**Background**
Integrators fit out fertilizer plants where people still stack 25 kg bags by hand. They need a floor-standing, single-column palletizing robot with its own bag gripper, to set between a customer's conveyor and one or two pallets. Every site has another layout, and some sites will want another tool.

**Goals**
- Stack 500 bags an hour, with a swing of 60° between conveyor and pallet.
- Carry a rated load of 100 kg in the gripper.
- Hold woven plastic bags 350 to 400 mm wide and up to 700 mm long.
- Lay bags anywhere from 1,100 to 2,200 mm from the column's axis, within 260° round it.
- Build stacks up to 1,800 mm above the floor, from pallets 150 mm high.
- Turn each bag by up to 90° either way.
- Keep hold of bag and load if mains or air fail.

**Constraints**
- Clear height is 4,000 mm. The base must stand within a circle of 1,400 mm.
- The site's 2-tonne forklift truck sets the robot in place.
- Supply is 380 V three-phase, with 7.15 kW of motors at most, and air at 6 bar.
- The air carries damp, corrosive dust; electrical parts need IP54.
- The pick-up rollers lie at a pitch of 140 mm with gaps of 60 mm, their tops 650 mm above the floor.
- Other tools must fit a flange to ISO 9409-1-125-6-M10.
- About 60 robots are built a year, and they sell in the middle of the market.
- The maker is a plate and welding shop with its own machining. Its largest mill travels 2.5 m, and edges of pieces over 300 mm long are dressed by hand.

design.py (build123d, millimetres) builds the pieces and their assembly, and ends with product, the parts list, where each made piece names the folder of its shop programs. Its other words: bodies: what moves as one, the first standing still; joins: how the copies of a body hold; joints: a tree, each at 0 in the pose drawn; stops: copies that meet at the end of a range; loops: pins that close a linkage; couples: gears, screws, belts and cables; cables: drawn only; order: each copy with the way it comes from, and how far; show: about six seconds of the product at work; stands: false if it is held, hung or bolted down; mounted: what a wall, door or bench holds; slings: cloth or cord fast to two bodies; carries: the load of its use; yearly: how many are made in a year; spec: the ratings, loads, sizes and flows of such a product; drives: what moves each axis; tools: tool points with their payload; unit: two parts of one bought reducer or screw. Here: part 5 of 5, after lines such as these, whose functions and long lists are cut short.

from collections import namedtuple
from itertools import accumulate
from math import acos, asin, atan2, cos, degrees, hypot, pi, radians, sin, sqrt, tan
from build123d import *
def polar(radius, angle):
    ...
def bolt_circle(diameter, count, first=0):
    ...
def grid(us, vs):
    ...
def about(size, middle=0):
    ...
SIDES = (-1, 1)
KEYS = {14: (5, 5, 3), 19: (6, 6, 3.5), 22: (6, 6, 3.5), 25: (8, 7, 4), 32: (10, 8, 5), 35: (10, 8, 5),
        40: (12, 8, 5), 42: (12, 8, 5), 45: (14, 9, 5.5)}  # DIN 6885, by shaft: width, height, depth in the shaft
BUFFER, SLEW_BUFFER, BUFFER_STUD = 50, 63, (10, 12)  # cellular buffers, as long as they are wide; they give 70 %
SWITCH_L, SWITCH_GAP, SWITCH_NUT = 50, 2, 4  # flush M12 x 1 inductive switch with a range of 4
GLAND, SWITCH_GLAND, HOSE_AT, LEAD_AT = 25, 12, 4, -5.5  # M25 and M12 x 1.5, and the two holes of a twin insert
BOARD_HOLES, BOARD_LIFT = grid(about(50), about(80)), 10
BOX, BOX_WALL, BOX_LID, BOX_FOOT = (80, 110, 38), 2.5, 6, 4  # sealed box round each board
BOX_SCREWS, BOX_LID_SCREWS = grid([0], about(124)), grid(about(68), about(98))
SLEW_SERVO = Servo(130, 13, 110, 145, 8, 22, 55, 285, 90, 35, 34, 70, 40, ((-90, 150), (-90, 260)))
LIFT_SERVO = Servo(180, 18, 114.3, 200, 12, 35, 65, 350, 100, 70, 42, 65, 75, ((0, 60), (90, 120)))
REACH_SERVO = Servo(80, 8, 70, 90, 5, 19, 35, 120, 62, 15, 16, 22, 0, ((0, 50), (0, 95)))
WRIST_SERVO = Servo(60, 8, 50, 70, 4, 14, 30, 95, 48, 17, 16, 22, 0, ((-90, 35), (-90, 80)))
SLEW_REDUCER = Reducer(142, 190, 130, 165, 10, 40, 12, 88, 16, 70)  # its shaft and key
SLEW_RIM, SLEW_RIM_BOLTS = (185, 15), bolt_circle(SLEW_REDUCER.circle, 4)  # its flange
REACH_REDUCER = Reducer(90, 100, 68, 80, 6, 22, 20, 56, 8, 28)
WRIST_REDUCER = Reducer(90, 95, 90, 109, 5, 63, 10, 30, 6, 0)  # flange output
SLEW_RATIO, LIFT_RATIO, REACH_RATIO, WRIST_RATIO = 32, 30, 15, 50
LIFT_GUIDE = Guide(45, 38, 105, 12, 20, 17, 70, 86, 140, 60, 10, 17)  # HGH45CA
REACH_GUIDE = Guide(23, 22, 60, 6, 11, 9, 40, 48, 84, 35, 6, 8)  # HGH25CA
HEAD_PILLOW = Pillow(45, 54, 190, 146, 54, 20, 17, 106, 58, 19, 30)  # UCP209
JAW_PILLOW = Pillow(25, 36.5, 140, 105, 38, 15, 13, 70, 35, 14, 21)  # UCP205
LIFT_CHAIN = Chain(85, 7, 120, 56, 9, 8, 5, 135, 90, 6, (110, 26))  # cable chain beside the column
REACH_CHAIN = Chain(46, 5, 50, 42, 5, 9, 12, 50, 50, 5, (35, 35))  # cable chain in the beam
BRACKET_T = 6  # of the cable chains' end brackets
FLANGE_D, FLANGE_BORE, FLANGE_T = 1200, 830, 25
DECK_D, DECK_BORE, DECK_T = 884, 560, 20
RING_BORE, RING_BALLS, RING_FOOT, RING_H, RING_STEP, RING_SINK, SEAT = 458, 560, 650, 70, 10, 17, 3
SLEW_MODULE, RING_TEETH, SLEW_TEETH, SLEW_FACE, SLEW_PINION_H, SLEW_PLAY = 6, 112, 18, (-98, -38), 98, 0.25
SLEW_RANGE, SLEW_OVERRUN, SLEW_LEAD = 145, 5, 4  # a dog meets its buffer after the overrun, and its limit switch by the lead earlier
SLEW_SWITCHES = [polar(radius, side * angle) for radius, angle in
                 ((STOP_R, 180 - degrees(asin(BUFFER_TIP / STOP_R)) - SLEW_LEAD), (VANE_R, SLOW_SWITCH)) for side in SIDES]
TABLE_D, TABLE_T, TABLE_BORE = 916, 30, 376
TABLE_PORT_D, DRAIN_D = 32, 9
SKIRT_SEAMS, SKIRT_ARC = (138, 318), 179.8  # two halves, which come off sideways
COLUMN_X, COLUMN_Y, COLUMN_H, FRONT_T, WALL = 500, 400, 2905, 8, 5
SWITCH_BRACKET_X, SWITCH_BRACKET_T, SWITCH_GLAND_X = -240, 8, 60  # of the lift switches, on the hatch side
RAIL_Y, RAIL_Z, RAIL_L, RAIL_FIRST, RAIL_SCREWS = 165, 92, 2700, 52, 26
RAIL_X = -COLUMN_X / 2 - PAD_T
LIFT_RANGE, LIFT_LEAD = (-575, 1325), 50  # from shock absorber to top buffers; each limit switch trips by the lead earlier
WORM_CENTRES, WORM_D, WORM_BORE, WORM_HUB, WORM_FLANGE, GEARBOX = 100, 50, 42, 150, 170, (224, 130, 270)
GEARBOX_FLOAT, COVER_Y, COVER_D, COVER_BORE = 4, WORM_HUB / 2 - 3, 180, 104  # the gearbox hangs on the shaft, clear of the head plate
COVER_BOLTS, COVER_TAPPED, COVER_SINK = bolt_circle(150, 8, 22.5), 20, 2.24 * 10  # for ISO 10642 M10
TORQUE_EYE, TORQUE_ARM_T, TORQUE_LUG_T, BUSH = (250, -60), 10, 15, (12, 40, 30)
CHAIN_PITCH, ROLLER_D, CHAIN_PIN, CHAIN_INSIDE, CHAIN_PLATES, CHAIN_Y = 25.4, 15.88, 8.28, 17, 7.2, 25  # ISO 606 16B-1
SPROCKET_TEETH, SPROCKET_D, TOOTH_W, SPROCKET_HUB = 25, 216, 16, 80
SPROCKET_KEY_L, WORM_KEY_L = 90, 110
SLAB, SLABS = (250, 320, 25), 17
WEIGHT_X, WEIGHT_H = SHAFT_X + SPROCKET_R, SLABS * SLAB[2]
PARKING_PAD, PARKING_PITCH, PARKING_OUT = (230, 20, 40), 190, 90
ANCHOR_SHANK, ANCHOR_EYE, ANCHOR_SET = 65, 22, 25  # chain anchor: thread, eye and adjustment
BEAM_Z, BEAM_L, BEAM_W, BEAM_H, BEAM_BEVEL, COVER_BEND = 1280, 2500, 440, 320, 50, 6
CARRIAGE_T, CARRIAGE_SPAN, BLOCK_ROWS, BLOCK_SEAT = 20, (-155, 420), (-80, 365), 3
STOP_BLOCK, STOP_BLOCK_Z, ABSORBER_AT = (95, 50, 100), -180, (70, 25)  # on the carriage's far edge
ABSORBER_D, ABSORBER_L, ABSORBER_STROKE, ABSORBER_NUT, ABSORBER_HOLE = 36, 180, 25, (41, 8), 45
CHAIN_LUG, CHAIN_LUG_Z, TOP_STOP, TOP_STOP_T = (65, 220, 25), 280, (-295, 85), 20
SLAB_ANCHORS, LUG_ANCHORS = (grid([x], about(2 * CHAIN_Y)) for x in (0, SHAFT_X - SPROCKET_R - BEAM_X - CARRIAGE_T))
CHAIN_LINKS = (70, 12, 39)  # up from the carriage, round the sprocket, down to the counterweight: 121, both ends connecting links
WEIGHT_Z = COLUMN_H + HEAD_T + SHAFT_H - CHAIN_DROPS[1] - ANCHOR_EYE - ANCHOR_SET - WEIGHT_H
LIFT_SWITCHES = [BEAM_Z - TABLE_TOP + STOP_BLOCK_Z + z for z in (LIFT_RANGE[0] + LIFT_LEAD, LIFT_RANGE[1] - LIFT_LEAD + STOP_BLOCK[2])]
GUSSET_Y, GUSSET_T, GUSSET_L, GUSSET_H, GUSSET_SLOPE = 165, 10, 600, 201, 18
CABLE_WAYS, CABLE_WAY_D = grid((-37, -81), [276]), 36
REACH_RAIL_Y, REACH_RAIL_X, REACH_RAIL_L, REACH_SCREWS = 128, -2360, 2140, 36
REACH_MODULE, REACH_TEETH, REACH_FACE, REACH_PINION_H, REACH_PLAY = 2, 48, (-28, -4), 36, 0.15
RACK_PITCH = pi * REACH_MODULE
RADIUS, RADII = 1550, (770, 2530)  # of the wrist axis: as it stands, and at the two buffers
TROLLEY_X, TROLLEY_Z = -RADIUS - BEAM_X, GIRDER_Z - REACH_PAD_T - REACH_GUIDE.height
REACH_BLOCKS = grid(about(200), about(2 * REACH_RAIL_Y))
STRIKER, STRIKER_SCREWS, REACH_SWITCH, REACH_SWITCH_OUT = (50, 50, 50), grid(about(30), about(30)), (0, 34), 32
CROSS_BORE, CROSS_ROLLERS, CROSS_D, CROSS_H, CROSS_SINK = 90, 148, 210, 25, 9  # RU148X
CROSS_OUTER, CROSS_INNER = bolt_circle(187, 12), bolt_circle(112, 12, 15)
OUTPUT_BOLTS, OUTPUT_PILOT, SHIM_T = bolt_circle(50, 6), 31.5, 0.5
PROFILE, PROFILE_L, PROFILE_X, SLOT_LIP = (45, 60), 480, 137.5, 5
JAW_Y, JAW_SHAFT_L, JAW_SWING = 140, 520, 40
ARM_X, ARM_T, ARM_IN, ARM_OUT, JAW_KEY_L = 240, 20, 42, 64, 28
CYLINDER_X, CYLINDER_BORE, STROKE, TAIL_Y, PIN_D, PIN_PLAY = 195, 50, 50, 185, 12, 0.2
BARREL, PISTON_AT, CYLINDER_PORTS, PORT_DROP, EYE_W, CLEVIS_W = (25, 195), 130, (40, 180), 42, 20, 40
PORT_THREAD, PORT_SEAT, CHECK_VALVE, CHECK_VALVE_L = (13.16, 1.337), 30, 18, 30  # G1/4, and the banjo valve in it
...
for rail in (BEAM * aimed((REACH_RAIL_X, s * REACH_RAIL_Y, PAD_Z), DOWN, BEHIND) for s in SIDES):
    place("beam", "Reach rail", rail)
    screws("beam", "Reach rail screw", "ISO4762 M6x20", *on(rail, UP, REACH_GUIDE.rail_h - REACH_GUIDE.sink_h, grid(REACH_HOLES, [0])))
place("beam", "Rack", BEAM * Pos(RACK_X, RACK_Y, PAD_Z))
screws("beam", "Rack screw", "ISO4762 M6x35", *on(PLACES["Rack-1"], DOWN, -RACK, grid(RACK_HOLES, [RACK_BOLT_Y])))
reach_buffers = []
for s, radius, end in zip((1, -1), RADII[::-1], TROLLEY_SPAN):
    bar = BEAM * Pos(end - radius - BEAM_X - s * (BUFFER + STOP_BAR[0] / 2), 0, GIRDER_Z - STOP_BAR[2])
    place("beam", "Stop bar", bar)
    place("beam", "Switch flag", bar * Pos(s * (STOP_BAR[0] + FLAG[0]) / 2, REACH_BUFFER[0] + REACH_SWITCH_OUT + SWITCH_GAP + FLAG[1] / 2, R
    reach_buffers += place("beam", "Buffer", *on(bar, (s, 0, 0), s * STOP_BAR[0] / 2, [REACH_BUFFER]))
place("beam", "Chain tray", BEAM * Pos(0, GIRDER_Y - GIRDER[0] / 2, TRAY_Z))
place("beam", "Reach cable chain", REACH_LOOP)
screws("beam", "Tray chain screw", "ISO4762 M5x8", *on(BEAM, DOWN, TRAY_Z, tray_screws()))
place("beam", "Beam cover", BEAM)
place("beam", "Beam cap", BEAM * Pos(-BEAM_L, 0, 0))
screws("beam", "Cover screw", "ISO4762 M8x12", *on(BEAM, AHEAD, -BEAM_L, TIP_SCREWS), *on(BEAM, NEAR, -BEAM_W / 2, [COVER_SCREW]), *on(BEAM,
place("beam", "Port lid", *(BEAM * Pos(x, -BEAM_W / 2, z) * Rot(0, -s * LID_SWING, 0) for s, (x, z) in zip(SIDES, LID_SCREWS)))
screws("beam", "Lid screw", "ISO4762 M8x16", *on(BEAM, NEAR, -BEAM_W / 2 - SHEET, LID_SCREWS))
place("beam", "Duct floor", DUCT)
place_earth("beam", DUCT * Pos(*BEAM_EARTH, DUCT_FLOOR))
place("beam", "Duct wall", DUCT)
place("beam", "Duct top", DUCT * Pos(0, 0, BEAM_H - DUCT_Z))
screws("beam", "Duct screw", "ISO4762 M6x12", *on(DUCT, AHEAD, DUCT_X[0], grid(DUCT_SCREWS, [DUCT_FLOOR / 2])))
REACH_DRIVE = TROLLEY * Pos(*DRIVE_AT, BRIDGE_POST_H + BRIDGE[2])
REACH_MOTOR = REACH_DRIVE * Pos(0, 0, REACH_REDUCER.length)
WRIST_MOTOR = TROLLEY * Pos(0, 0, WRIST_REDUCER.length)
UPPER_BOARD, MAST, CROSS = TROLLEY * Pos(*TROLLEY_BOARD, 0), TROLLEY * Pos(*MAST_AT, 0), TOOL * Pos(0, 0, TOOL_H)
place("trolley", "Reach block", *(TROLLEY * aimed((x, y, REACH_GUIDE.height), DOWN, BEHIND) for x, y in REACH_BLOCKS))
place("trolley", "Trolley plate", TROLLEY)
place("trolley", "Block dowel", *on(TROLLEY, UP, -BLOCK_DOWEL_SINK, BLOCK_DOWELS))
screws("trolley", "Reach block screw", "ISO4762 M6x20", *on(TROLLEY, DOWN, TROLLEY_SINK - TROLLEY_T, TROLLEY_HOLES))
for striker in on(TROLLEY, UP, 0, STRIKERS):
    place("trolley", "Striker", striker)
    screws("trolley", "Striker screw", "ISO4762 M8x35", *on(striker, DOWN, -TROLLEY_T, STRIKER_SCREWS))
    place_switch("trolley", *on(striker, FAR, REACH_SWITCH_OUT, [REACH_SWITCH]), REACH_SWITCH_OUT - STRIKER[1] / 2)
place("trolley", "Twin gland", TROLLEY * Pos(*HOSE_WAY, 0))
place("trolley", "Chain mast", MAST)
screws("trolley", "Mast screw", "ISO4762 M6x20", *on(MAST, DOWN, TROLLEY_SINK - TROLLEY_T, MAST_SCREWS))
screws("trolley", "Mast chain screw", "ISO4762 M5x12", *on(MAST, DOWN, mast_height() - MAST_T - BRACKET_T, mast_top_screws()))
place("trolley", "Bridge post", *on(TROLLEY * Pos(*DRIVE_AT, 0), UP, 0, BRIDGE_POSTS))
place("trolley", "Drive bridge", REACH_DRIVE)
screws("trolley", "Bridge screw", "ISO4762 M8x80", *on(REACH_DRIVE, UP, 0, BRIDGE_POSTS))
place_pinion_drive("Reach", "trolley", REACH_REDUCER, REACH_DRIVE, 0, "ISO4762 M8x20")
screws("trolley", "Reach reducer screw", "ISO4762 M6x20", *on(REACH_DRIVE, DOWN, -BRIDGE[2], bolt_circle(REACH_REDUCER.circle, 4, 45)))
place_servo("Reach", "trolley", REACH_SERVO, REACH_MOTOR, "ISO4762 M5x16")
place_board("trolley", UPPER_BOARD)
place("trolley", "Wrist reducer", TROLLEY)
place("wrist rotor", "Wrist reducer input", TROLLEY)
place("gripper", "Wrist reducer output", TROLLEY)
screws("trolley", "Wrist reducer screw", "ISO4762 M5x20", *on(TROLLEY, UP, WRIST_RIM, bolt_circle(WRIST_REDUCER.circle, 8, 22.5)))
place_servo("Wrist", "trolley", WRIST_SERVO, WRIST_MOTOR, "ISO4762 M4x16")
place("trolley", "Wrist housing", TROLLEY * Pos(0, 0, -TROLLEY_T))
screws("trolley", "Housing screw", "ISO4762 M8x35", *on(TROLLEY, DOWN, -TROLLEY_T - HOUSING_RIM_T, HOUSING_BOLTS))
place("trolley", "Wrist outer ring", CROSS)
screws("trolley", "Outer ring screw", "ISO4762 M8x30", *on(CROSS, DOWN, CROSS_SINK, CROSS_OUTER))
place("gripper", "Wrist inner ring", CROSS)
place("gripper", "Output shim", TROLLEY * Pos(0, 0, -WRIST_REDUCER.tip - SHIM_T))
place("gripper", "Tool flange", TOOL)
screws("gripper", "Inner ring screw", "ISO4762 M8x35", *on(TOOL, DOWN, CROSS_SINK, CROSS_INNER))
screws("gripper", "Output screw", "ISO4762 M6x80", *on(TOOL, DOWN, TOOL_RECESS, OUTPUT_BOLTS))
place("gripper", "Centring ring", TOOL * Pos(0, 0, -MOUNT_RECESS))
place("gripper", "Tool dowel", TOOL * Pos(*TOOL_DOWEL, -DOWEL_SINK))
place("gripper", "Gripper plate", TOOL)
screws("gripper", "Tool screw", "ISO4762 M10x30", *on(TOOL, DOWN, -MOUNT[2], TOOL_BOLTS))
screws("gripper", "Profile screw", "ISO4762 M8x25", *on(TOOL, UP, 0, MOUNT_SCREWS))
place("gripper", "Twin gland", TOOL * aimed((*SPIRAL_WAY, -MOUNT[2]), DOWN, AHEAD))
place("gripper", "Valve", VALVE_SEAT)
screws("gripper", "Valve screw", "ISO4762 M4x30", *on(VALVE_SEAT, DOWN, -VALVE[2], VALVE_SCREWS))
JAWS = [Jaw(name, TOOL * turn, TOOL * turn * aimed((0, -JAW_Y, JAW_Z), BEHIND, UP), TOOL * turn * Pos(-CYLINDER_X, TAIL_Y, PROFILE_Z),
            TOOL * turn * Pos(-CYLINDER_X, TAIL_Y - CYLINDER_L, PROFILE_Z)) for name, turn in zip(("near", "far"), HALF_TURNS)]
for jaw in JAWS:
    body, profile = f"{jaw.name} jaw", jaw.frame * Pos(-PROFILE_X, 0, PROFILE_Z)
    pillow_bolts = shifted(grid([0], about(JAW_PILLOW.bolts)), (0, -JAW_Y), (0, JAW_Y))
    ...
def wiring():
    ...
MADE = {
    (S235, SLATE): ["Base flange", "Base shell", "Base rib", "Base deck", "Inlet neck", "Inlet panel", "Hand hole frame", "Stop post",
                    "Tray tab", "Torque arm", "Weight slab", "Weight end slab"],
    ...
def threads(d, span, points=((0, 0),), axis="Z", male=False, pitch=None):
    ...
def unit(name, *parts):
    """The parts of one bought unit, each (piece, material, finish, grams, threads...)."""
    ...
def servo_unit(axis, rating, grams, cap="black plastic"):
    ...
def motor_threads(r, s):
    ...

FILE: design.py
def reducer_unit(axis, ratio, r, s, grams, rim=None):
    face = [] if rim else threads(r.screw, (0, 2.5 * r.screw), bolt_circle(r.circle, 4, 45))
    return unit(f"planetary reducer size {r.d}, {ratio}:1, keyed shaft {r.shaft}",
                (f"{axis} reducer", "steel", "#3b3a36 paint", 0.6 * grams, motor_threads(r, s), face),
                (f"{axis} reducer input", "steel", "steel", 0.18 * grams),
                (f"{axis} reducer output", "steel", "steel", 0.22 * grams, threads(r.end_screw, (0.5 - r.tip, 0.5 - r.tip + 2.5 * r.end_screw))))


def guide_unit(axis, name, g, rail_grams, block_grams):
    tapped = threads(g.block_screw, (g.height, g.height - g.tapped), grid(about(g.holes), about(g.holes)))
    return unit(f"linear ball guide {name}", (f"{axis} rail", "steel", "#6b665c steel", rail_grams), (f"{axis} block", "steel", "blackened steel", block_grams, tapped))


def pillow_unit(axis, name, p, grams):
    return unit(f"pillow block ball bearing {name}", (f"{axis} pillow block", "cast iron", "black paint", 0.85 * grams),
                (f"{axis} bearing insert", "steel", "steel", 0.15 * grams, threads(6, (p.ring / 2, p.bore / 2), [(0, p.long - 4)], "X")))


def chain_threads(c):
    out = bend_radius(c) + c.height / 2
    return threads(c.screw, (out, out - BRACKET_T), chain_screws(c, 0), "X")


def buffer_unit(piece, size, rating, grams):
    stud, length = BUFFER_STUD
    return unit(f"cellular polyurethane buffer {size} x {size} with M{stud} stud, {rating}",
                (piece, "rubber", "black rubber", grams, threads(stud, (0, -length), male=True)))


def key(shaft, length):
    return {"bought": f"parallel key DIN 6885 A {KEYS[shaft][0]} x {KEYS[shaft][1]} x {length}", "material": "steel", "finish": "steel"}


SCREWED = {  # made pieces that screw together, or take a fine thread or a jack screw
    "Chain anchor": threads(16, (-ANCHOR_SHANK, -4), male=True),
    "Chain lug": threads(16, (0, CHAIN_LUG[2]), LUG_ANCHORS),
    "Weight end slab": threads(16, (0, SLAB[2]), SLAB_ANCHORS),
    "Parking pad": threads(16, (0, PARKING_PAD[1]), grid(about(PARKING_PITCH), [0]), "Y"),
    "Base deck": threads(12, (0, DECK_T), SLEW_SWITCHES, pitch=1),
    "Switch bracket": threads(12, (0, SWITCH_BRACKET_T), [(ABSORBER_AT[1], 0)], "X", pitch=1),
    "Column hatch side": threads(SWITCH_GLAND, (0, WALL), grid([SWITCH_GLAND_X], LIFT_SWITCHES), "Y", pitch=1.5),
    "Stop block": threads(ABSORBER_D, (0, ABSORBER_HOLE - 3), [ABSORBER_AT], pitch=1.5),
    "Striker": threads(12, about(STRIKER[1]), [REACH_SWITCH], "Y", pitch=1),
}
BOUGHT = {
    **servo_unit("Slew", "380 V 3 kW 3000 rpm 9.5 N m with 24 V spring brake of 16 N m", 14500),
    **servo_unit("Lift", "380 V 3 kW 2000 rpm 14.3 N m with 24 V spring brake", 26000, "#a01822 plastic"),
    **servo_unit("Reach", "380 V 750 W 3000 rpm 2.4 N m with 24 V spring brake of 3.8 N m", 3100),
    **servo_unit("Wrist", "380 V 400 W 3000 rpm 1.27 N m", 1300),
    **reducer_unit("Slew", SLEW_RATIO, SLEW_REDUCER, SLEW_SERVO, 18000, SLEW_RIM),
    **reducer_unit("Reach", REACH_RATIO, REACH_REDUCER, REACH_SERVO, 3800),
    **unit(f"planetary reducer size 90, {WRIST_RATIO}:1, flange output", ("Wrist reducer", "steel", "#3b3a36 paint", 2000, motor_threads(WRIST_REDUCER, WRIST_SERVO)),
           ("Wrist reducer input", "steel", "steel", 500),
           ("Wrist reducer output", "steel", "steel", 1200, threads(6, (-WRIST_REDUCER.tip, 12 - WRIST_REDUCER.tip), OUTPUT_BOLTS))),
    **unit(f"hollow-shaft worm gearbox, centre distance {WORM_CENTRES}, {LIFT_RATIO}:1, bore {WORM_BORE}",
           ("Worm gearbox", "aluminium", "#a9adb0 paint", 18000, threads(10, (COVER_Y, COVER_Y - COVER_TAPPED), COVER_BOLTS, "Y"),
            threads(12, (WORM_FLANGE, WORM_FLANGE - 22), shifted(bolt_circle(LIFT_SERVO.circle, 4, 45), (0, WORM_CENTRES)), "X")),
           ("Worm wheel", "steel", "blackened steel", 6500), ("Worm", "steel", "steel", 3000)),
    **unit("four-point ball slewing ring bearing 560, outer gear module 6, 112 teeth, sealed",
           ("Slew outer ring", "steel", "blackened steel", 48000), ("Slew inner ring", "steel", "blackened steel", 42000)),
    **unit("crossed roller bearing RU148X, sealed", ("Wrist outer ring", "steel", "steel", 2900),
           ("Wrist inner ring", "steel", "steel", 2000, threads(8, (0, CROSS_H), CROSS_INNER))),
    **guide_unit("Lift", "HGH45CA", LIFT_GUIDE, 28500, 2700),
    **guide_unit("Reach", "HGH25CA", REACH_GUIDE, 6400, 510),
    **pillow_unit("Head", "UCP209", HEAD_PILLOW, 2200),
    **pillow_unit("Jaw", "UCP205", JAW_PILLOW, 800),
    **unit(f"double-acting air cylinder {CYLINDER_BORE} x {STROKE}, 10 bar, with tail eye, rod clevis and throttle",
           ("Cylinder barrel", "aluminium", "#2a2a2a paint", 750,
            threads(PORT_THREAD[0], (-PORT_SEAT, 12 - PORT_SEAT), [(0, -CYLINDER_PORTS[0])], pitch=PORT_THREAD[1])),
           ("Cylinder rod", "steel", "steel", 750)),
    **unit("pilot-operated check valve with throttle, banjo G1/4, 10 bar, for 8 and 4 mm tube",
           ("Check valve", "brass", "nickel", 45, threads(PORT_THREAD[0], (0, 8), male=True, pitch=PORT_THREAD[1]))),
    **unit("cable chain, pitch 85, radius 190, with steel end brackets", ("Lift cable chain", "PA6-GF30", "black plastic", 3000, chain_threads(LIFT_CHAIN))),
    **unit("cable chain, pitch 46, radius 75, with steel end brackets", ("Reach cable chain", "PA6-GF30", "black plastic", 650, chain_threads(REACH_CHAIN))),
    **unit("pleated way bellows of coated fabric, with end frames", ("Bellows", "fabric", "#222428 fabric", 3000)),
    **unit(f"roller chain ISO 606 16B-1, {sum(CHAIN_LINKS)} links with two connecting links",
           ("Lift chain", "steel", "blackened steel", 300), ("Lift chain tail", "steel", "blackened steel", 300)),
    **unit("5/2 double solenoid valve 24 V 3 W, G1/4, with push-in fittings", ("Valve", "aluminium", "black paint", 320)),
    **unit("heavy-duty modular connector socket, size 16B, bulkhead, 500 V, 3 poles of 40 A, 18 of 16 A, and earth",
           ("Power socket", "aluminium", "grey paint", 250)),
    **unit("heavy-duty connector socket, size 16B, bulkhead, 40 poles and earth, 250 V 10 A", ("Signal socket", "aluminium", "grey paint", 250)),
    **unit("bulkhead push-in air fitting 8 mm, M16x1.5", ("Air inlet", "brass", "nickel", 45, threads(16, (0, -8), male=True, pitch=1.5))),
    **unit("cable gland M25x1.5", ("Cable gland", "PA6", "black plastic", 20, threads(GLAND, (0, -8), male=True, pitch=1.5))),
    **unit("cable gland M25x1.5 with a two-hole insert", ("Twin gland", "PA6", "black plastic", 22, threads(GLAND, (0, -8), male=True, pitch=1.5))),
    **unit("cable gland M12x1.5", ("Switch gland", "PA6", "black plastic", 4, threads(SWITCH_GLAND, (0, -8), male=True, pitch=1.5))),
    **unit(f"hollow rubber plug with pull tab for a hole of {TABLE_PORT_D}", ("Port plug", "rubber NBR", "black rubber", 6)),
    **unit("screw cap C12 for a size 45 rail", ("Rail cap", "acetal (POM)", "#1f5c3a plastic", 1)),
    **unit("rubber-metal bush {} x {} x {}".format(*BUSH), ("Torque bush", "steel", "blackened steel", 110)),
    **unit("junction box 110 x 80 x 44, IP65, with feet and brass inserts",
           ("Junction box", "PC", "light grey plastic", 90, threads(3, (BOARD_LIFT, BOARD_LIFT - 7.5), BOARD_HOLES),
            threads(3, (BOX[2], BOX[2] - 7.5), BOX_LID_SCREWS))),
    **unit("junction box lid 110 x 80, IP65, with gasket and five cable glands", ("Box lid", "PC", "light grey plastic", 70)),
    **unit("large washer DIN 9021 5.3", ("Hood washer", "steel", "zinc steel", 1.5)),
    **unit(f"rubber grommet for a hole of {CABLE_WAY_D}", ("Grommet", "rubber EPDM", "black rubber", 5)),
    **unit("slit multi-cable entry plug with strain relief", ("Inlet cable clamp", "rubber EPDM", "black rubber", 350)),
    **unit("slit multi-cable entry plate with strain relief", ("Riser cable clamp", "rubber EPDM", "black rubber", 400)),
    **unit("angled ring terminal M6, 6 mm2", ("Earth lug", "copper", "tin", 4)),
    **unit("toothed lock washer DIN 6798 A 6.4", ("Earth lock washer", "steel", "zinc steel", 0.4)),
    **buffer_unit("Buffer", BUFFER, "125 J, 13 kN", 90),
    **buffer_unit("Slew buffer", SLEW_BUFFER, "250 J, 20 kN", 170),
    **unit(f"hydraulic shock absorber M{ABSORBER_D}x1.5, stroke {ABSORBER_STROKE}, 300 J, with fixed end stop",
           ("Shock absorber", "steel", "blackened steel", 850, threads(ABSORBER_D, (50, ABSORBER_L), male=True, pitch=1.5))),
    **unit(f"lock nut M{ABSORBER_D}x1.5", ("Absorber nut", "steel", "blackened steel", 30, threads(ABSORBER_D, (0, ABSORBER_NUT[1]), pitch=1.5))),
    **unit("inductive proximity sensor M12x1, flush, range 4 mm, 24 V PNP, normally closed", ("Limit switch", "brass", "nickel", 30, threads(12, (0, -SWITCH_L), male=True, pitch=1))),
    **unit("lock nut M12x1", ("Switch nut", "brass", "nickel", 4, threads(12, (0, 4), pitch=1))),
    **unit("T-slot nut M8, slot 10", ("Slot nut", "steel", "zinc steel", 16, threads(8, (-1, -SLOT_LIP - 5)))),
    **unit("heavy washer DIN 7349 8.4", ("Pillow washer", "steel", "zinc steel", 9)),
    **unit(f"shoulder screw {PIN_D} x {EYE_W}, M{TAIL_THREAD[0]}, 12.9", ("Tail pivot", "steel", "blackened steel", 42, threads(TAIL_THREAD[0], (0, -TAIL_THREAD[1]), male=True))),
    "Slew key": key(SLEW_REDUCER.shaft, SLEW_REDUCER.key_l),
    "Reach key": key(REACH_REDUCER.shaft, REACH_REDUCER.key_l),
    "Sprocket key": key(HEAD_PILLOW.bore, SPROCKET_KEY_L),
    "Worm wheel key": key(WORM_BORE, WORM_KEY_L),
    "Jaw key": key(JAW_PILLOW.bore, JAW_KEY_L),
    "Anchor nut": {"bought": "ISO4032 M20", "finish": "#c0281e paint"},
    "Anchor washer": {"bought": "ISO7089 M20", "finish": "#c0281e paint"},
    "Tie rod nut": {"bought": "ISO7040 M20"},
    "Tie rod washer": {"bought": "ISO7089 M20"},
    "Anchor lock nut": {"bought": "ISO4032 M16"},
    "Parking nut": {"bought": "ISO4032 M16"},
    "Torque nut": {"bought": "ISO7040 M12"},
    "Block dowel": {"bought": "ISO2338 10x20"},
    "Tool dowel": {"bought": "ISO2338 10x20"},
    "Pin clip": {"bought": "DIN6799 9"},

    # All screws and set screws go in with medium thread locker, except those of covers, lids and earth studs
    **{piece: {"bought": code, "finish": "blackened steel" if "ISO4762" in code else "zinc steel"} for piece, code in CODES.items()},
}


# ---------------------------------------------------------------- welds (MAG on plate and tube, TIG on the sheet covers)
def welds(host, *pieces):
    return [[name, f"{host}-1", "weld"] for piece in pieces for name in ([piece] if piece in PLACES else every(piece))]


WELDS = [
    *welds("Base flange", "Base shell", "Base rib", "Tray tab"), *welds("Base shell", "Base rib", "Base deck", "Inlet neck"),
    *welds("Inlet neck", "Inlet panel"), *welds("Hand hole frame", "Inlet neck-2"), *welds("Base deck", "Stop post"),
    *welds("Turntable", "Column front", "Column back", "Column chain side", "Column hatch side", "Slew dog", "Slew vane", "Skirt tab"),
    *welds("Column front", "Column chain side", "Column hatch side", "Fork pad", "Lift rail pad", "Top stop"),
    *welds("Column back", "Column chain side", "Column hatch side", "Fork pad", "Diaphragm"),
    *welds("Column hatch side", "Diaphragm", "Weight track-1", "Top flange-1", "Lifting lug-1", "Lug rib-1", *every("Flange knee")[:2]),
    *welds("Column chain side", "Diaphragm", "Weight track-2", "Top flange-2", "Lifting lug-2", "Lug rib-2", *every("Flange knee")[2:]),
    *([knee, f"Top flange-{1 + k // 2}", "weld"] for k, knee in enumerate(every("Flange knee"))),
    *welds("Column hatch side", "Switch bracket", "Parking pad"),
    *welds("Head plate", "Pedestal", "Torque lug"), *([flag, bar, "weld"] for flag, bar in zip(every("Switch flag"), every("Stop bar"))),
    *welds("Carriage plate", "Rack girder", "Tray girder", "Gusset", "Chain lug", "Stop block", "Duct floor"),
    *welds("Rack girder", "Gusset-1", "Girder tie", "End plate", "Stop bar", "Rack pad", *every("Cover boss")[:3]),
    *welds("Tray girder", "Gusset-2", "Girder tie", "End plate", "Stop bar", "Reach rail pad", "Chain tray", "Cover boss-4"),
    *welds("Root tie", "Carriage plate", "Rack girder", "Tray girder"),
    *([lip, gusset, "weld"] for lip, gusset in zip(every("Gusset lip"), every("Gusset"))),
    *welds("End plate", "Tip bar"), *welds("Beam cover", "Beam cap"), *welds("Duct wall", "Duct top"),
    *welds("Hood band", "Hood front", "Hood rear"), *welds("Guard arch", "Guard cheek", "Guard end"),
]


# ---------------------------------------------------------------- order of assembly
def named(what):
    """Copies, from one or several names of copies, pieces or groups."""
    return [name for item in ([what] if isinstance(what, str) else what) for name in every(item) or [item]]


def put(what, come=None, travel=150):
    return [{"put": named(what), **({"from": come, "travel": travel} if come else {})}]


def steer(what, *moves):
    return [{"put": named(what), "path": moves}]


def one_by_one(what, come, travel=150):
    return [step for name in named(what) for step in put(name, come, travel)]


def fit(what, travel=None, axis=UP):
    """Each copy comes in along an axis of its own; a screw travels its length."""
    steps = {}
    for name in named(what):
        code = CODES.get(name.rpartition("-")[0])
        steps.setdefault((tuple(heading(PLACES[name], axis)), travel or (thread_size(code)[1] + 2 if code else 40)), []).append(name)
    return [{"put": names, "from": come, "travel": length} for (come, length), names in steps.items()]


def group(name, *steps):
    return [{"group": name, "steps": [step for some in steps for step in some]}]


def motor_steps(axis):
    return fit([f"{axis} motor", f"{axis} rotor", f"{axis} encoder"], 80) + fit(f"{axis} motor screw")


def pinion_steps(axis):
    return (fit([f"{axis} reducer", f"{axis} reducer input", f"{axis} reducer output"], 110) + fit(f"{axis} reducer screw") + fit(f"{axis} key", 10, BEHIND)
            + put(f"{axis} pinion", DOWN, 90) + fit(f"{axis} end washer") + fit(f"{axis} end screw") + motor_steps(axis))


def switch_steps(first, count=2):
    return fit(every("Limit switch")[first:first + count], SWITCH_L) + fit(every("Switch nut")[first:first + count], 30)


def box_steps(n):
    return group(f"box {n}", put(f"Junction box-{n}"), put(f"Junction board-{n}", UP), fit(every("Board screw")[4 * n - 4:4 * n], 40))


def through_hatch(first_move, *lots):
    return [step for lot in lots for step in steer(lot, first_move, (0, COLUMN_Y / 2, 0))]


def anchor_steps(first):
    return fit(every("Anchor lock nut")[first:first + 2]) + fit(every("Chain anchor")[first:first + 2], ANCHOR_SHANK)


def jaw_steps(k, jaw):
    def own(piece):
        names = every(piece)
        return names[k * len(names) // 2:(k + 1) * len(names) // 2]

    left, right, out = (heading(jaw.frame, side) for side in (AHEAD, BEHIND, NEAR))
    bearings = [put([own("Jaw pillow block")[n], own("Jaw bearing insert")[n]], side, 170) for n, side in enumerate((left, right))]
    return (group(f"{jaw.name} jaw", put(own("Jaw shaft")), *bearings, fit(own("Insert set screw")), put(own("Jaw key"), UP, 10),
                  put(own("Jaw lever"), left), put(own("Swing arm")[0], left), put(own("Swing arm")[1], right), fit(own("Hub set screw"), 20),
                  put(own("Jaw bar"), heading(jaw.frame, FAR), 20), fit(own("Arm screw")), put(own("Finger"), heading(jaw.frame, FAR), 20), fit(own("Finger screw")))
            + put(f"@{jaw.name} jaw", out, 300))


def cylinder_steps(k, jaw):
    n, left = k + 1, heading(jaw.frame, AHEAD)
    return (put(f"Tail bracket-{n}", left, 40) + fit(every("Tail screw")[2 * k:2 * n])
            + group(f"cylinder {n}", put([f"Cylinder barrel-{n}", f"Cylinder rod-{n}"]), put(f"Check valve-{n}", DOWN, 20)) + put(f"@cylinder {n}", UP)
            + fit(f"Tail pivot-{n}") + fit(f"Clevis pin-{n}", 50, DOWN) + put(f"Pin clip-{n}", UP, 20))


OUTWARD, EARTH_JOINT = heading(INLET, BEHIND), ("Earth lug", "Earth lock washer", "Earth stud")
LOW_BLOCK_SCREWS = [name for name in every("Lift block screw") if PLACES[name].position.Z < BEAM_Z]
OVER_LIPS = [[name for name in LOW_BLOCK_SCREWS if s * PLACES[name].position.Y > GUSSET_Y] for s in SIDES]
ORDER = [
    # Base
    *put("Base flange"), *put("Base shell", UP), *put("Tray tab", UP, 250), *fit("Inlet neck", 150, BEHIND), *fit(["Inlet panel", "Hand hole frame"], 150, BEHIND),
    *put("Base deck", UP), *fit("Base rib", 200, BEHIND), *put("Stop post", UP),
    *put(["Power socket", "Signal socket"], OUTWARD), *fit("Socket screw"), *fit("Air inlet"),
    *(step for piece in EARTH_JOINT for step in fit(every(piece)[:2], 80)), *fit("Inlet cable clamp", 40, AHEAD), *switch_steps(0, 4), *fit("Slew buffer"),
    *put(["Slew outer ring", "Slew inner ring"], UP), *fit(outer_screws, 90),
    # Column
    *group("column",
           put("Turntable"), put(["Slew dog", "Slew vane", "Skirt tab"], DOWN), put("Column hatch side", UP), put(["Weight track-1", "Lug rib-1"], NEAR),
           put("Column back", BEHIND), put("Diaphragm", NEAR, 400), put("Column front", AHEAD), one_by_one("Fork pad", NEAR, 450),
           group("chain side", put("Column chain side"), put(["Weight track-2", "Lug rib-2"], FAR)), put("@chain side", NEAR),
           fit(["Top flange", "Lifting lug"], 100, FAR), fit("Flange knee", 100, FAR), put(["Lift rail pad", "Top stop"], AHEAD),
           put(["Switch bracket", "Parking pad"], FAR), fit("Fork pocket", 100, FAR), fit("Fork bolt"), fit("Parking nut"), fit("Parking screw"),
           fit(slew_glands), fit("Switch gland"), fit(lift_buffers), fit(every("Limit switch")[4:6], SWITCH_L), put(every("Switch nut")[4:6], BEHIND, 30),
           box_steps(1), through_hatch((0, 0, 100), *(every(piece)[2:4] for piece in EARTH_JOINT), "@box 1", every("Box screw")[:2],
                                       "Box lid-1", every("Box lid screw")[:4]),
           steer("Riser cable clamp", (0, 0, 140), (-20, 0, 0), (0, COLUMN_Y, 0)),
           fit("Lift rail"), fit("Lift rail screw", 60), fit("Rail cap", 10), fit("Rail stop"), fit("Rail stop screw"),
           put(every("Lift block")[0::2], UP, 2200), put(every("Lift block")[1::2], UP, 1800)),
    # The base stands on a high trestle, open underneath, so that a straight driver reaches the inner ring's screws; then it is shut and anchored
    *put("@column", UP), *fit(inner_screws, 90), *put("Loop tray", DOWN, FLANGE_T), *fit("Loop tray screw"),
    *fit("Anchor stud"), *fit("Anchor washer", 50), *fit("Anchor nut", 50),
    *group("slew drive", put("Slew drive plate"), pinion_steps("Slew")), *put("@slew drive", UP), *fit("Slew plate bolt"),
    # Beam
    *group("beam",
           put("Carriage plate"), put("Chain lug", BEHIND), put("Stop block", FAR), put("Duct floor", NEAR), put(["Rack girder", "Tray girder"], AHEAD),
           put("End plate", AHEAD), put("Tip bar", AHEAD), put(["Rack pad", "Reach rail pad"], DOWN), put("Stop bar", DOWN), put("Switch flag", DOWN),
           put("Gusset", DOWN), put("Gusset lip", DOWN), put("Chain tray", UP, 300), put(["Girder tie", "Root tie"], UP), fit("Cover boss"),
           fit("Reach rail"), fit("Reach rail screw", 35), put("Rack", DOWN), fit("Rack screw"),
           [{"put": every("Reach block")[k:k + 2], "path": [[REACH_RAIL_X + REACH_RAIL_L + 50 - TROLLEY_X - REACH_BLOCKS[k][0], 0, 0], [0, 0, -250]]} for k in (0, 2)],
           put("Shock absorber", DOWN, 40), put("Absorber nut", DOWN, ABSORBER_L),
           fit(reach_buffers), anchor_steps(0), fit("Grommet", 20), *(fit(f"{piece}-5") for piece in EARTH_JOINT),
           [{"put": ["Reach cable chain-1"], "in_place": "threaded"}], fit("Tray chain screw", 100),
           group("trolley",
                 put("Trolley plate"), put(["Block dowel", "Striker"], UP), fit("Striker screw"), switch_steps(6), fit("Twin gland-1"),
                 box_steps(2), put("@box 2", UP), fit(every("Box screw")[2:]), put("Box lid-2", UP), fit(every("Box lid screw")[4:]),
                 fit(["Wrist reducer", "Wrist reducer input", "Wrist reducer output"]), fit("Wrist reducer screw"), motor_steps("Wrist")),
           put("@trolley", DOWN, BEAM_H), fit("Reach block screw", 30), steer("Chain mast", (0, -70, 0), (0, 0, BEAM_H)), fit("Mast screw", 30),
           steer("Mast chain screw", (0, 0, -50), (50, 0, 0), (0, 0, BEAM_H)), fit("Bridge post", BEAM_H),
           group("reach drive", put("Drive bridge"), pinion_steps("Reach")), put("@reach drive", UP, BEAM_H), fit("Bridge screw", 350),
           put("Wrist housing", DOWN), fit("Housing screw"), put(["Wrist outer ring", "Wrist inner ring"], DOWN), fit("Outer ring screw", 45),
           group("flange", put("Tool flange"), put("Output shim", UP)), put("@flange", DOWN), fit("Inner ring screw", 50), fit("Output screw", 95)),
    # Until the chains are on, the beam rests on its shock absorber and the counterweight on the parking screws.
    *put("@beam", AHEAD), *fit([name for name in every("Lift block screw") if name not in LOW_BLOCK_SCREWS]),
    *steer([name for name in LOW_BLOCK_SCREWS if name not in sum(OVER_LIPS, [])], (-GUSSET_L, 0, 0), (0, 0, -BEAM_H)),
    # The outer screws are set in from the side, and driven through the slots in the lips
    *(step for s, names in zip(SIDES, OVER_LIPS) for step in steer(names, (-40, 0, 0), (0, s * 100, 0))),
    *put("Wiper guard", NEAR), *fit("Wiper guard screw"),
    # Counterweight
    *group("counterweight",
           put("Weight end slab-2"), anchor_steps(2), one_by_one(every("Weight slab")[::-1], DOWN), put("Weight end slab-1", DOWN), fit("Tie rod"),
           fit("Tie rod washer"), fit("Tie rod nut"),
           *(put(every(piece)[:2], DOWN) + put(every(piece)[2:], UP) for piece in ("Weight shoe", "Shoe keeper")), fit("Shoe screw")),
    *put("@counterweight", UP, COLUMN_H - WEIGHT_Z + 50),
    # Head
    *group("head",
           put("Head plate"), put(["Pedestal", "Torque lug"], UP), fit(head_glands),
           group("head shaft", put("Head shaft"), put("Sprocket key", UP, 20), put("Sprocket-1", NEAR, 300), put("Sprocket-2", FAR),
                 put(["Head pillow block-1", "Head bearing insert-1"], NEAR, 250), put(["Head pillow block-2", "Head bearing insert-2"], FAR),
                 fit("Head set screw"), put("Worm wheel key", UP, 20)),
           group("gearbox", put("Torque arm"), put("Torque bush", NEAR), put(["Worm gearbox", "Worm wheel", "Worm"], NEAR), fit("Gearbox screw")),
           put("@head shaft", UP), fit("Pillow bolt"), put("@gearbox", NEAR, 200), fit("Head end washer"), fit("Head end screw"),
           fit("Torque bolt"), fit("Torque nut"), motor_steps("Lift")),
    *put("@head", UP), *(step for k, s in enumerate(SIDES) for step in steer(every("Head bolt")[k::2], (0, 0, -30), (0, s * 100, 0))),
    {"put": every("Lift chain", "Lift chain tail"), "in_place": "threaded"},
    # Gripper
    *group("gripper",
           put("Gripper plate"), fit("Twin gland-2"), put("Gripper profile", DOWN), put("Slot nut", FAR, PROFILE_L), fit("Profile screw"),
           put("Valve", DOWN), fit("Valve screw"), *(jaw_steps(k, jaw) for k, jaw in enumerate(JAWS)), fit("Pillow washer"), fit("Pillow screw"),
           *(cylinder_steps(k, jaw) for k, jaw in enumerate(JAWS)), put(["Centring ring", "Tool dowel"], UP)),
    *put("@gripper", DOWN), *fit("Tool screw"),
    # Covers and cable chain
    *group("cover", put("Beam cover"), put("Beam cap", AHEAD)), *put("@cover", AHEAD, BEAM_L), *fit("Cover screw"), *put("Port lid", NEAR), *fit("Lid screw"),
    *put("Bellows", AHEAD), *fit("Bellows screw"),
    *group("guard", put("Guard arch"), put("Guard cheek", NEAR), put("Guard end", FAR)), *put("@guard", UP, 300), *fit("Guard screw"),
    *group("hood", put("Hood band"), put("Hood front", AHEAD), put("Hood rear", BEHIND)), *put("@hood", NEAR), *fit("Hood washer"), *fit("Hood screw"),
    {"put": ["Lift cable chain-1"], "in_place": "threaded"}, *fit("Hood chain screw"),
    *steer("Duct chain screw", (80, 0, 0), (0, -200, 0)), *put("Chain trough", BEHIND), *fit("Trough screw"),
    *group("duct", put("Duct wall"), put("Duct top", UP)), *put("@duct", NEAR), *fit("Duct screw"),
    *put("Hatch", FAR), *fit("Hatch screw"), *fit("Hand hole cover", 30, BEHIND), *fit("Hand hole screw"), *one_by_one("Port plug", UP, 20),
    *(step for half, seam in zip(("Near skirt", "Far skirt"), SKIRT_SEAMS) for step in put(half, (*polar(1, seam + 90), 0), TABLE_D / 2)), *fit("Skirt screw"),
]


# ---------------------------------------------------------------- motion
def joint(name, kind, parent, moves, frame, axis=UP, travel=None):
    return {"name": name, "type": kind, "on": parent, "moves": moves, "at": list(frame.position), "axis": heading(frame, axis),
            **({"range": travel} if travel else {})}


def drive(axis, rated, peak, speed, brake=False):
    return {"joint": axis.lower(), "by": [f"{axis} motor-1", f"{axis} rotor-1"], "rated": rated, "peak": peak, "speed": speed, "brake": brake}


REACH_RANGE = [radius - RADIUS for radius in RADII]
OPEN, SHUT = ({f"{jaw.name} jaw": angle for jaw in JAWS} for angle in (JAW_SWING, 0))

product = {
    "name": "Single-column bag palletizing robot",
    "yearly": 60,
    "pieces": {**{piece: {"folder": piece.lower().replace(" ", "_"), "material": material, "finish": finish, **({"threads": SCREWED[piece]} if piece in SCREWED else {})}
                  for (material, finish), pieces in MADE.items() for piece in pieces}, **BOUGHT},
    "bodies": BODIES,
    "joins": [*WELDS, ["Inlet cable clamp-1", "Inlet neck-1", "press"], *([name, "Turntable-1", "press"] for name in every("Port plug")),
              ["Torque bush-1", "Torque arm-1", "press"], *([name, "Trolley plate-1", "press"] for name in every("Block dowel")),
              *([name, f"Lift rail-{1 + k // (RAIL_SCREWS - 1)}", "press"] for k, name in enumerate(every("Rail cap"))),
              *([chain, anchor, "linked"] for chain, anchor in zip(every("Lift chain", "Lift chain tail"), every("Chain anchor")))],  # by a clipped pin
    # The robot works in a fenced cell. At short reach the controller keeps the gripper off the base and the column.
    "joints": [
        joint("slew", "hinge", "base", "column", RING * Pos(0, 0, (RING_H + RING_STEP) / 2), UP, [-SLEW_RANGE, SLEW_RANGE]),
        joint("lift", "slide", "column", "beam", Pos(RAIL_X - LIFT_GUIDE.rail_h / 2, 0, BEAM_Z + sum(BLOCK_ROWS) / 2), UP, LIFT_RANGE),
        joint("reach", "slide", "beam", "trolley", TROLLEY * Pos(0, 0, REACH_GUIDE.rail_h), AHEAD, REACH_RANGE),
        joint("wrist", "hinge", "trolley", "gripper", CROSS * Pos(0, 0, CROSS_H / 2), UP, [-180, 180]),
        joint("slew pinion", "hinge", "column", "slew pinion", SLEW_DRIVE),
        joint("slew rotor", "hinge", "column", "slew rotor", SLEW_MOTOR),
        joint("head shaft", "hinge", "column", "head shaft", HEAD_SHAFT),
        joint("lift rotor", "hinge", "column", "lift rotor", LIFT_MOTOR),
        joint("counterweight", "slide", "column", "counterweight", WEIGHT * Pos(0, 0, WEIGHT_H / 2), DOWN, LIFT_RANGE),
        joint("reach pinion", "hinge", "trolley", "reach pinion", REACH_DRIVE),
        joint("reach rotor", "hinge", "trolley", "reach rotor", REACH_MOTOR),
        joint("wrist rotor", "hinge", "trolley", "wrist rotor", WRIST_MOTOR),
        *(joint(f"{jaw.name} jaw", "hinge", "gripper", f"{jaw.name} jaw", jaw.shaft, DOWN, [0, JAW_SWING]) for jaw in JAWS),
        *(joint(f"{jaw.name} barrel", "hinge", "gripper", f"{jaw.name} barrel", jaw.tail, BEHIND) for jaw in JAWS),
        *(joint(f"{jaw.name} rod", "slide", f"{jaw.name} barrel", f"{jaw.name} rod", jaw.tail * Pos(0, -PISTON_AT, 0), FAR, [0, STROKE]) for jaw in JAWS),
    ],
    "loops": [{"between": [f"{jaw.name} rod", f"{jaw.name} jaw"], "at": list(jaw.eye.position), "axis": BEHIND} for jaw in JAWS],
    "stops": [
        {"joint": "lift", "at": LIFT_RANGE[0], "between": ["Shock absorber-1", "Turntable-1"]},
        {"joint": "lift", "at": LIFT_RANGE[1], "between": ["Chain lug-1", lift_buffers[0]]},
        {"joint": "reach", "at": REACH_RANGE[0], "between": ["Striker-2", reach_buffers[1]]},
        {"joint": "reach", "at": REACH_RANGE[1], "between": ["Striker-1", reach_buffers[0]]},
    ],
    "couples": [
        {"follows": "slew pinion", "drive": "slew", "ratio": RING_TEETH / SLEW_TEETH, "between": ["Slew pinion-1", "Slew outer ring-1"]},
        {"follows": "slew rotor", "drive": "slew pinion", "ratio": SLEW_RATIO, "between": ["Slew reducer input-1", "Slew reducer output-1"], "unit": True},
        {"follows": "head shaft", "drive": "lift", "ratio": 360 / (SPROCKET_TEETH * CHAIN_PITCH), "cable": True},
        {"follows": "counterweight", "drive": "lift", "ratio": 1, "cable": True},
        {"follows": "lift rotor", "drive": "head shaft", "ratio": LIFT_RATIO, "between": ["Worm-1", "Worm wheel-1"], "unit": True},
        {"follows": "reach pinion", "drive": "reach", "ratio": 360 / (REACH_TEETH * RACK_PITCH), "between": ["Reach pinion-1", "Rack-1"]},
        {"follows": "reach rotor", "drive": "reach pinion", "ratio": REACH_RATIO, "between": ["Reach reducer input-1", "Reach reducer output-1"], "unit": True},
        {"follows": "wrist rotor", "drive": "wrist", "ratio": WRIST_RATIO, "between": ["Wrist reducer input-1", "Wrist reducer output-1"], "unit": True},
    ],
    "drives": [
        drive("Slew", 1700, 3700, 60, brake=True),  # 9.5 N m x 199 x 0.9; the driver limits the peak to the reducer's 620 N m, and caps the speed
        drive("Lift", 3300, 7500, 700, brake=True),  # 14.3 N m x 30 x 0.78 on a radius of 101; the counterweight bears 2500 N more
        drive("Reach", 680, 2000, 1000, brake=True),  # 2.4 N m x 15 x 0.91 on a radius of 48
        drive("Wrist", 58, 170, 180),  # 1.27 N m x 50 x 0.92
        *({"joint": f"{jaw.name} jaw", "by": [f"Cylinder barrel-{k + 1}", f"Cylinder rod-{k + 1}"], "rated": 65, "peak": 78, "speed": 100}
          for k, jaw in enumerate(JAWS)),  # 990 N to open and 1180 N to shut at 6 bar, on a lever of 66
    ],
    "tools": [{"on": "Tool flange-1", "at": list(TOOL.position), "payload_kg": 100}],
    "slings": [["Bellows-1", "column", "beam"], ["Lift cable chain-1", "column", "beam"], ["Reach cable chain-1", "beam", "trolley"]],

    # Supply. Drivers, contactor, safety relay and stop buttons are in the control cabinet, which is left out; its leads end at the base sockets.
    #   380 V three-phase, 16 A: cabinet breaker and contactor to the four servo drivers, which have braking resistors.
    #   Each driver limits its motor's current, and trips on overload.
    #   24 V, 5 A: cabinet supply to the brakes of lift (1 A), slew (0.8 A) and reach (0.4 A), to the controller's fused outputs for
    #   the valve and, through a 1.1 A fuse on each junction board, to the switches; the lower board's fuse also guards the trunk in both cable chains.
    #   5 V, 0.2 A: from each driver to its encoder.      Air, 6 bar: cabinet regulator and pressure switch to the air inlet.
    #   Earth, 6 mm2: from the power socket to a stud of the base, and stud to stud from base to column and from column to beam.
    #   The trolley is earthed by the cores of its two motors.
    # Stopping. A stop button, the cell's gate or a limit switch makes the drivers brake at peak torque (IEC 60204-1, category 1); after 1 s
    #   the safety relay drops the contactor and the brake outputs. If the mains fail, the three spring brakes fall in at once, and
    #   the wrist's driver shorts its motor. At full speed, reach and load the slew stops in 17 deg, or in 19 deg on its brake alone.
    #   Past a slow-down switch, 30 deg before the buffer, the slew is held to 25 deg/s, or stopped as by the button.
    #   If the air is lost, the check valves on the cylinders keep the jaws shut.
    # Loads. The power socket carries the lift motor on its 40 A poles, and the other motors and the brakes on 15 poles of 16 A.
    #   The signal socket carries encoders, trunk and slew switches on 38 poles.
    #   Slew motor, 6.5 A, 14 A peak, and brake: driver 1 and its brake output, orange 4 x 1.5 + 2 x 0.5 mm2; encoder: green, three pairs.
    #   Lift motor, 9 A, 25 A peak, and brake: driver 2 and its brake output, orange 4 x 2.5 + 2 x 0.75 mm2; encoder: green.
    #   Reach motor, 2.2 A, 8 A peak, and brake: driver 3 and its brake output, orange 4 x 1 + 2 x 0.5 mm2; encoder: green.
    #   Wrist motor, 1.4 A, 5 A peak: driver 4, orange 4 x 1 mm2; encoder: green.
    #   Slew limit and slow-down switches: straight to the socket. Lift switches: Junction board-1.
    #   Reach switches and valve coils (0.13 A): Junction board-2.
    #   The grey trunk, 8 x 0.34 mm2, joins both boards to the controller's inputs and outputs.
    #   The boards are alike, so the lower one's valve plug and the upper one's out plug stay empty.
    "cables": wiring(),
    "order": ORDER,
    "show": [  # takes a bag off the conveyor, and lays it crosswise on the stack: 560 bags an hour
        {"move": {"lift": -150, **OPEN}, "seconds": 0.6},
        {"move": SHUT, "seconds": 0.4},
        {"move": {"lift": 0}, "seconds": 0.5},
        {"move": {"slew": 60, "lift": 300, "reach": 850, "wrist": 90}, "seconds": 2.0},
        {"move": OPEN, "seconds": 0.4},
        {"move": {"lift": 450}, "seconds": 0.5},
        {"move": {"slew": 0, "lift": 0, "reach": 0, "wrist": 0, **SHUT}, "seconds": 2.0},
    ],
    "carries": [{"on": every("Finger"), "newtons": 1000}],
    "stands": False,
    "mounted": ["Base flange-1", *every("Anchor stud")],
    "spec": {"grams": 1655000,
             "ip": 54,  # motors, sockets, switches, valve and junction boxes are sealed
             "volts": 380, "watts": 7150, "mates": [["Tool flange-1", "PCD 125"], ["Base flange-1", "PCD 1090"]]},
}
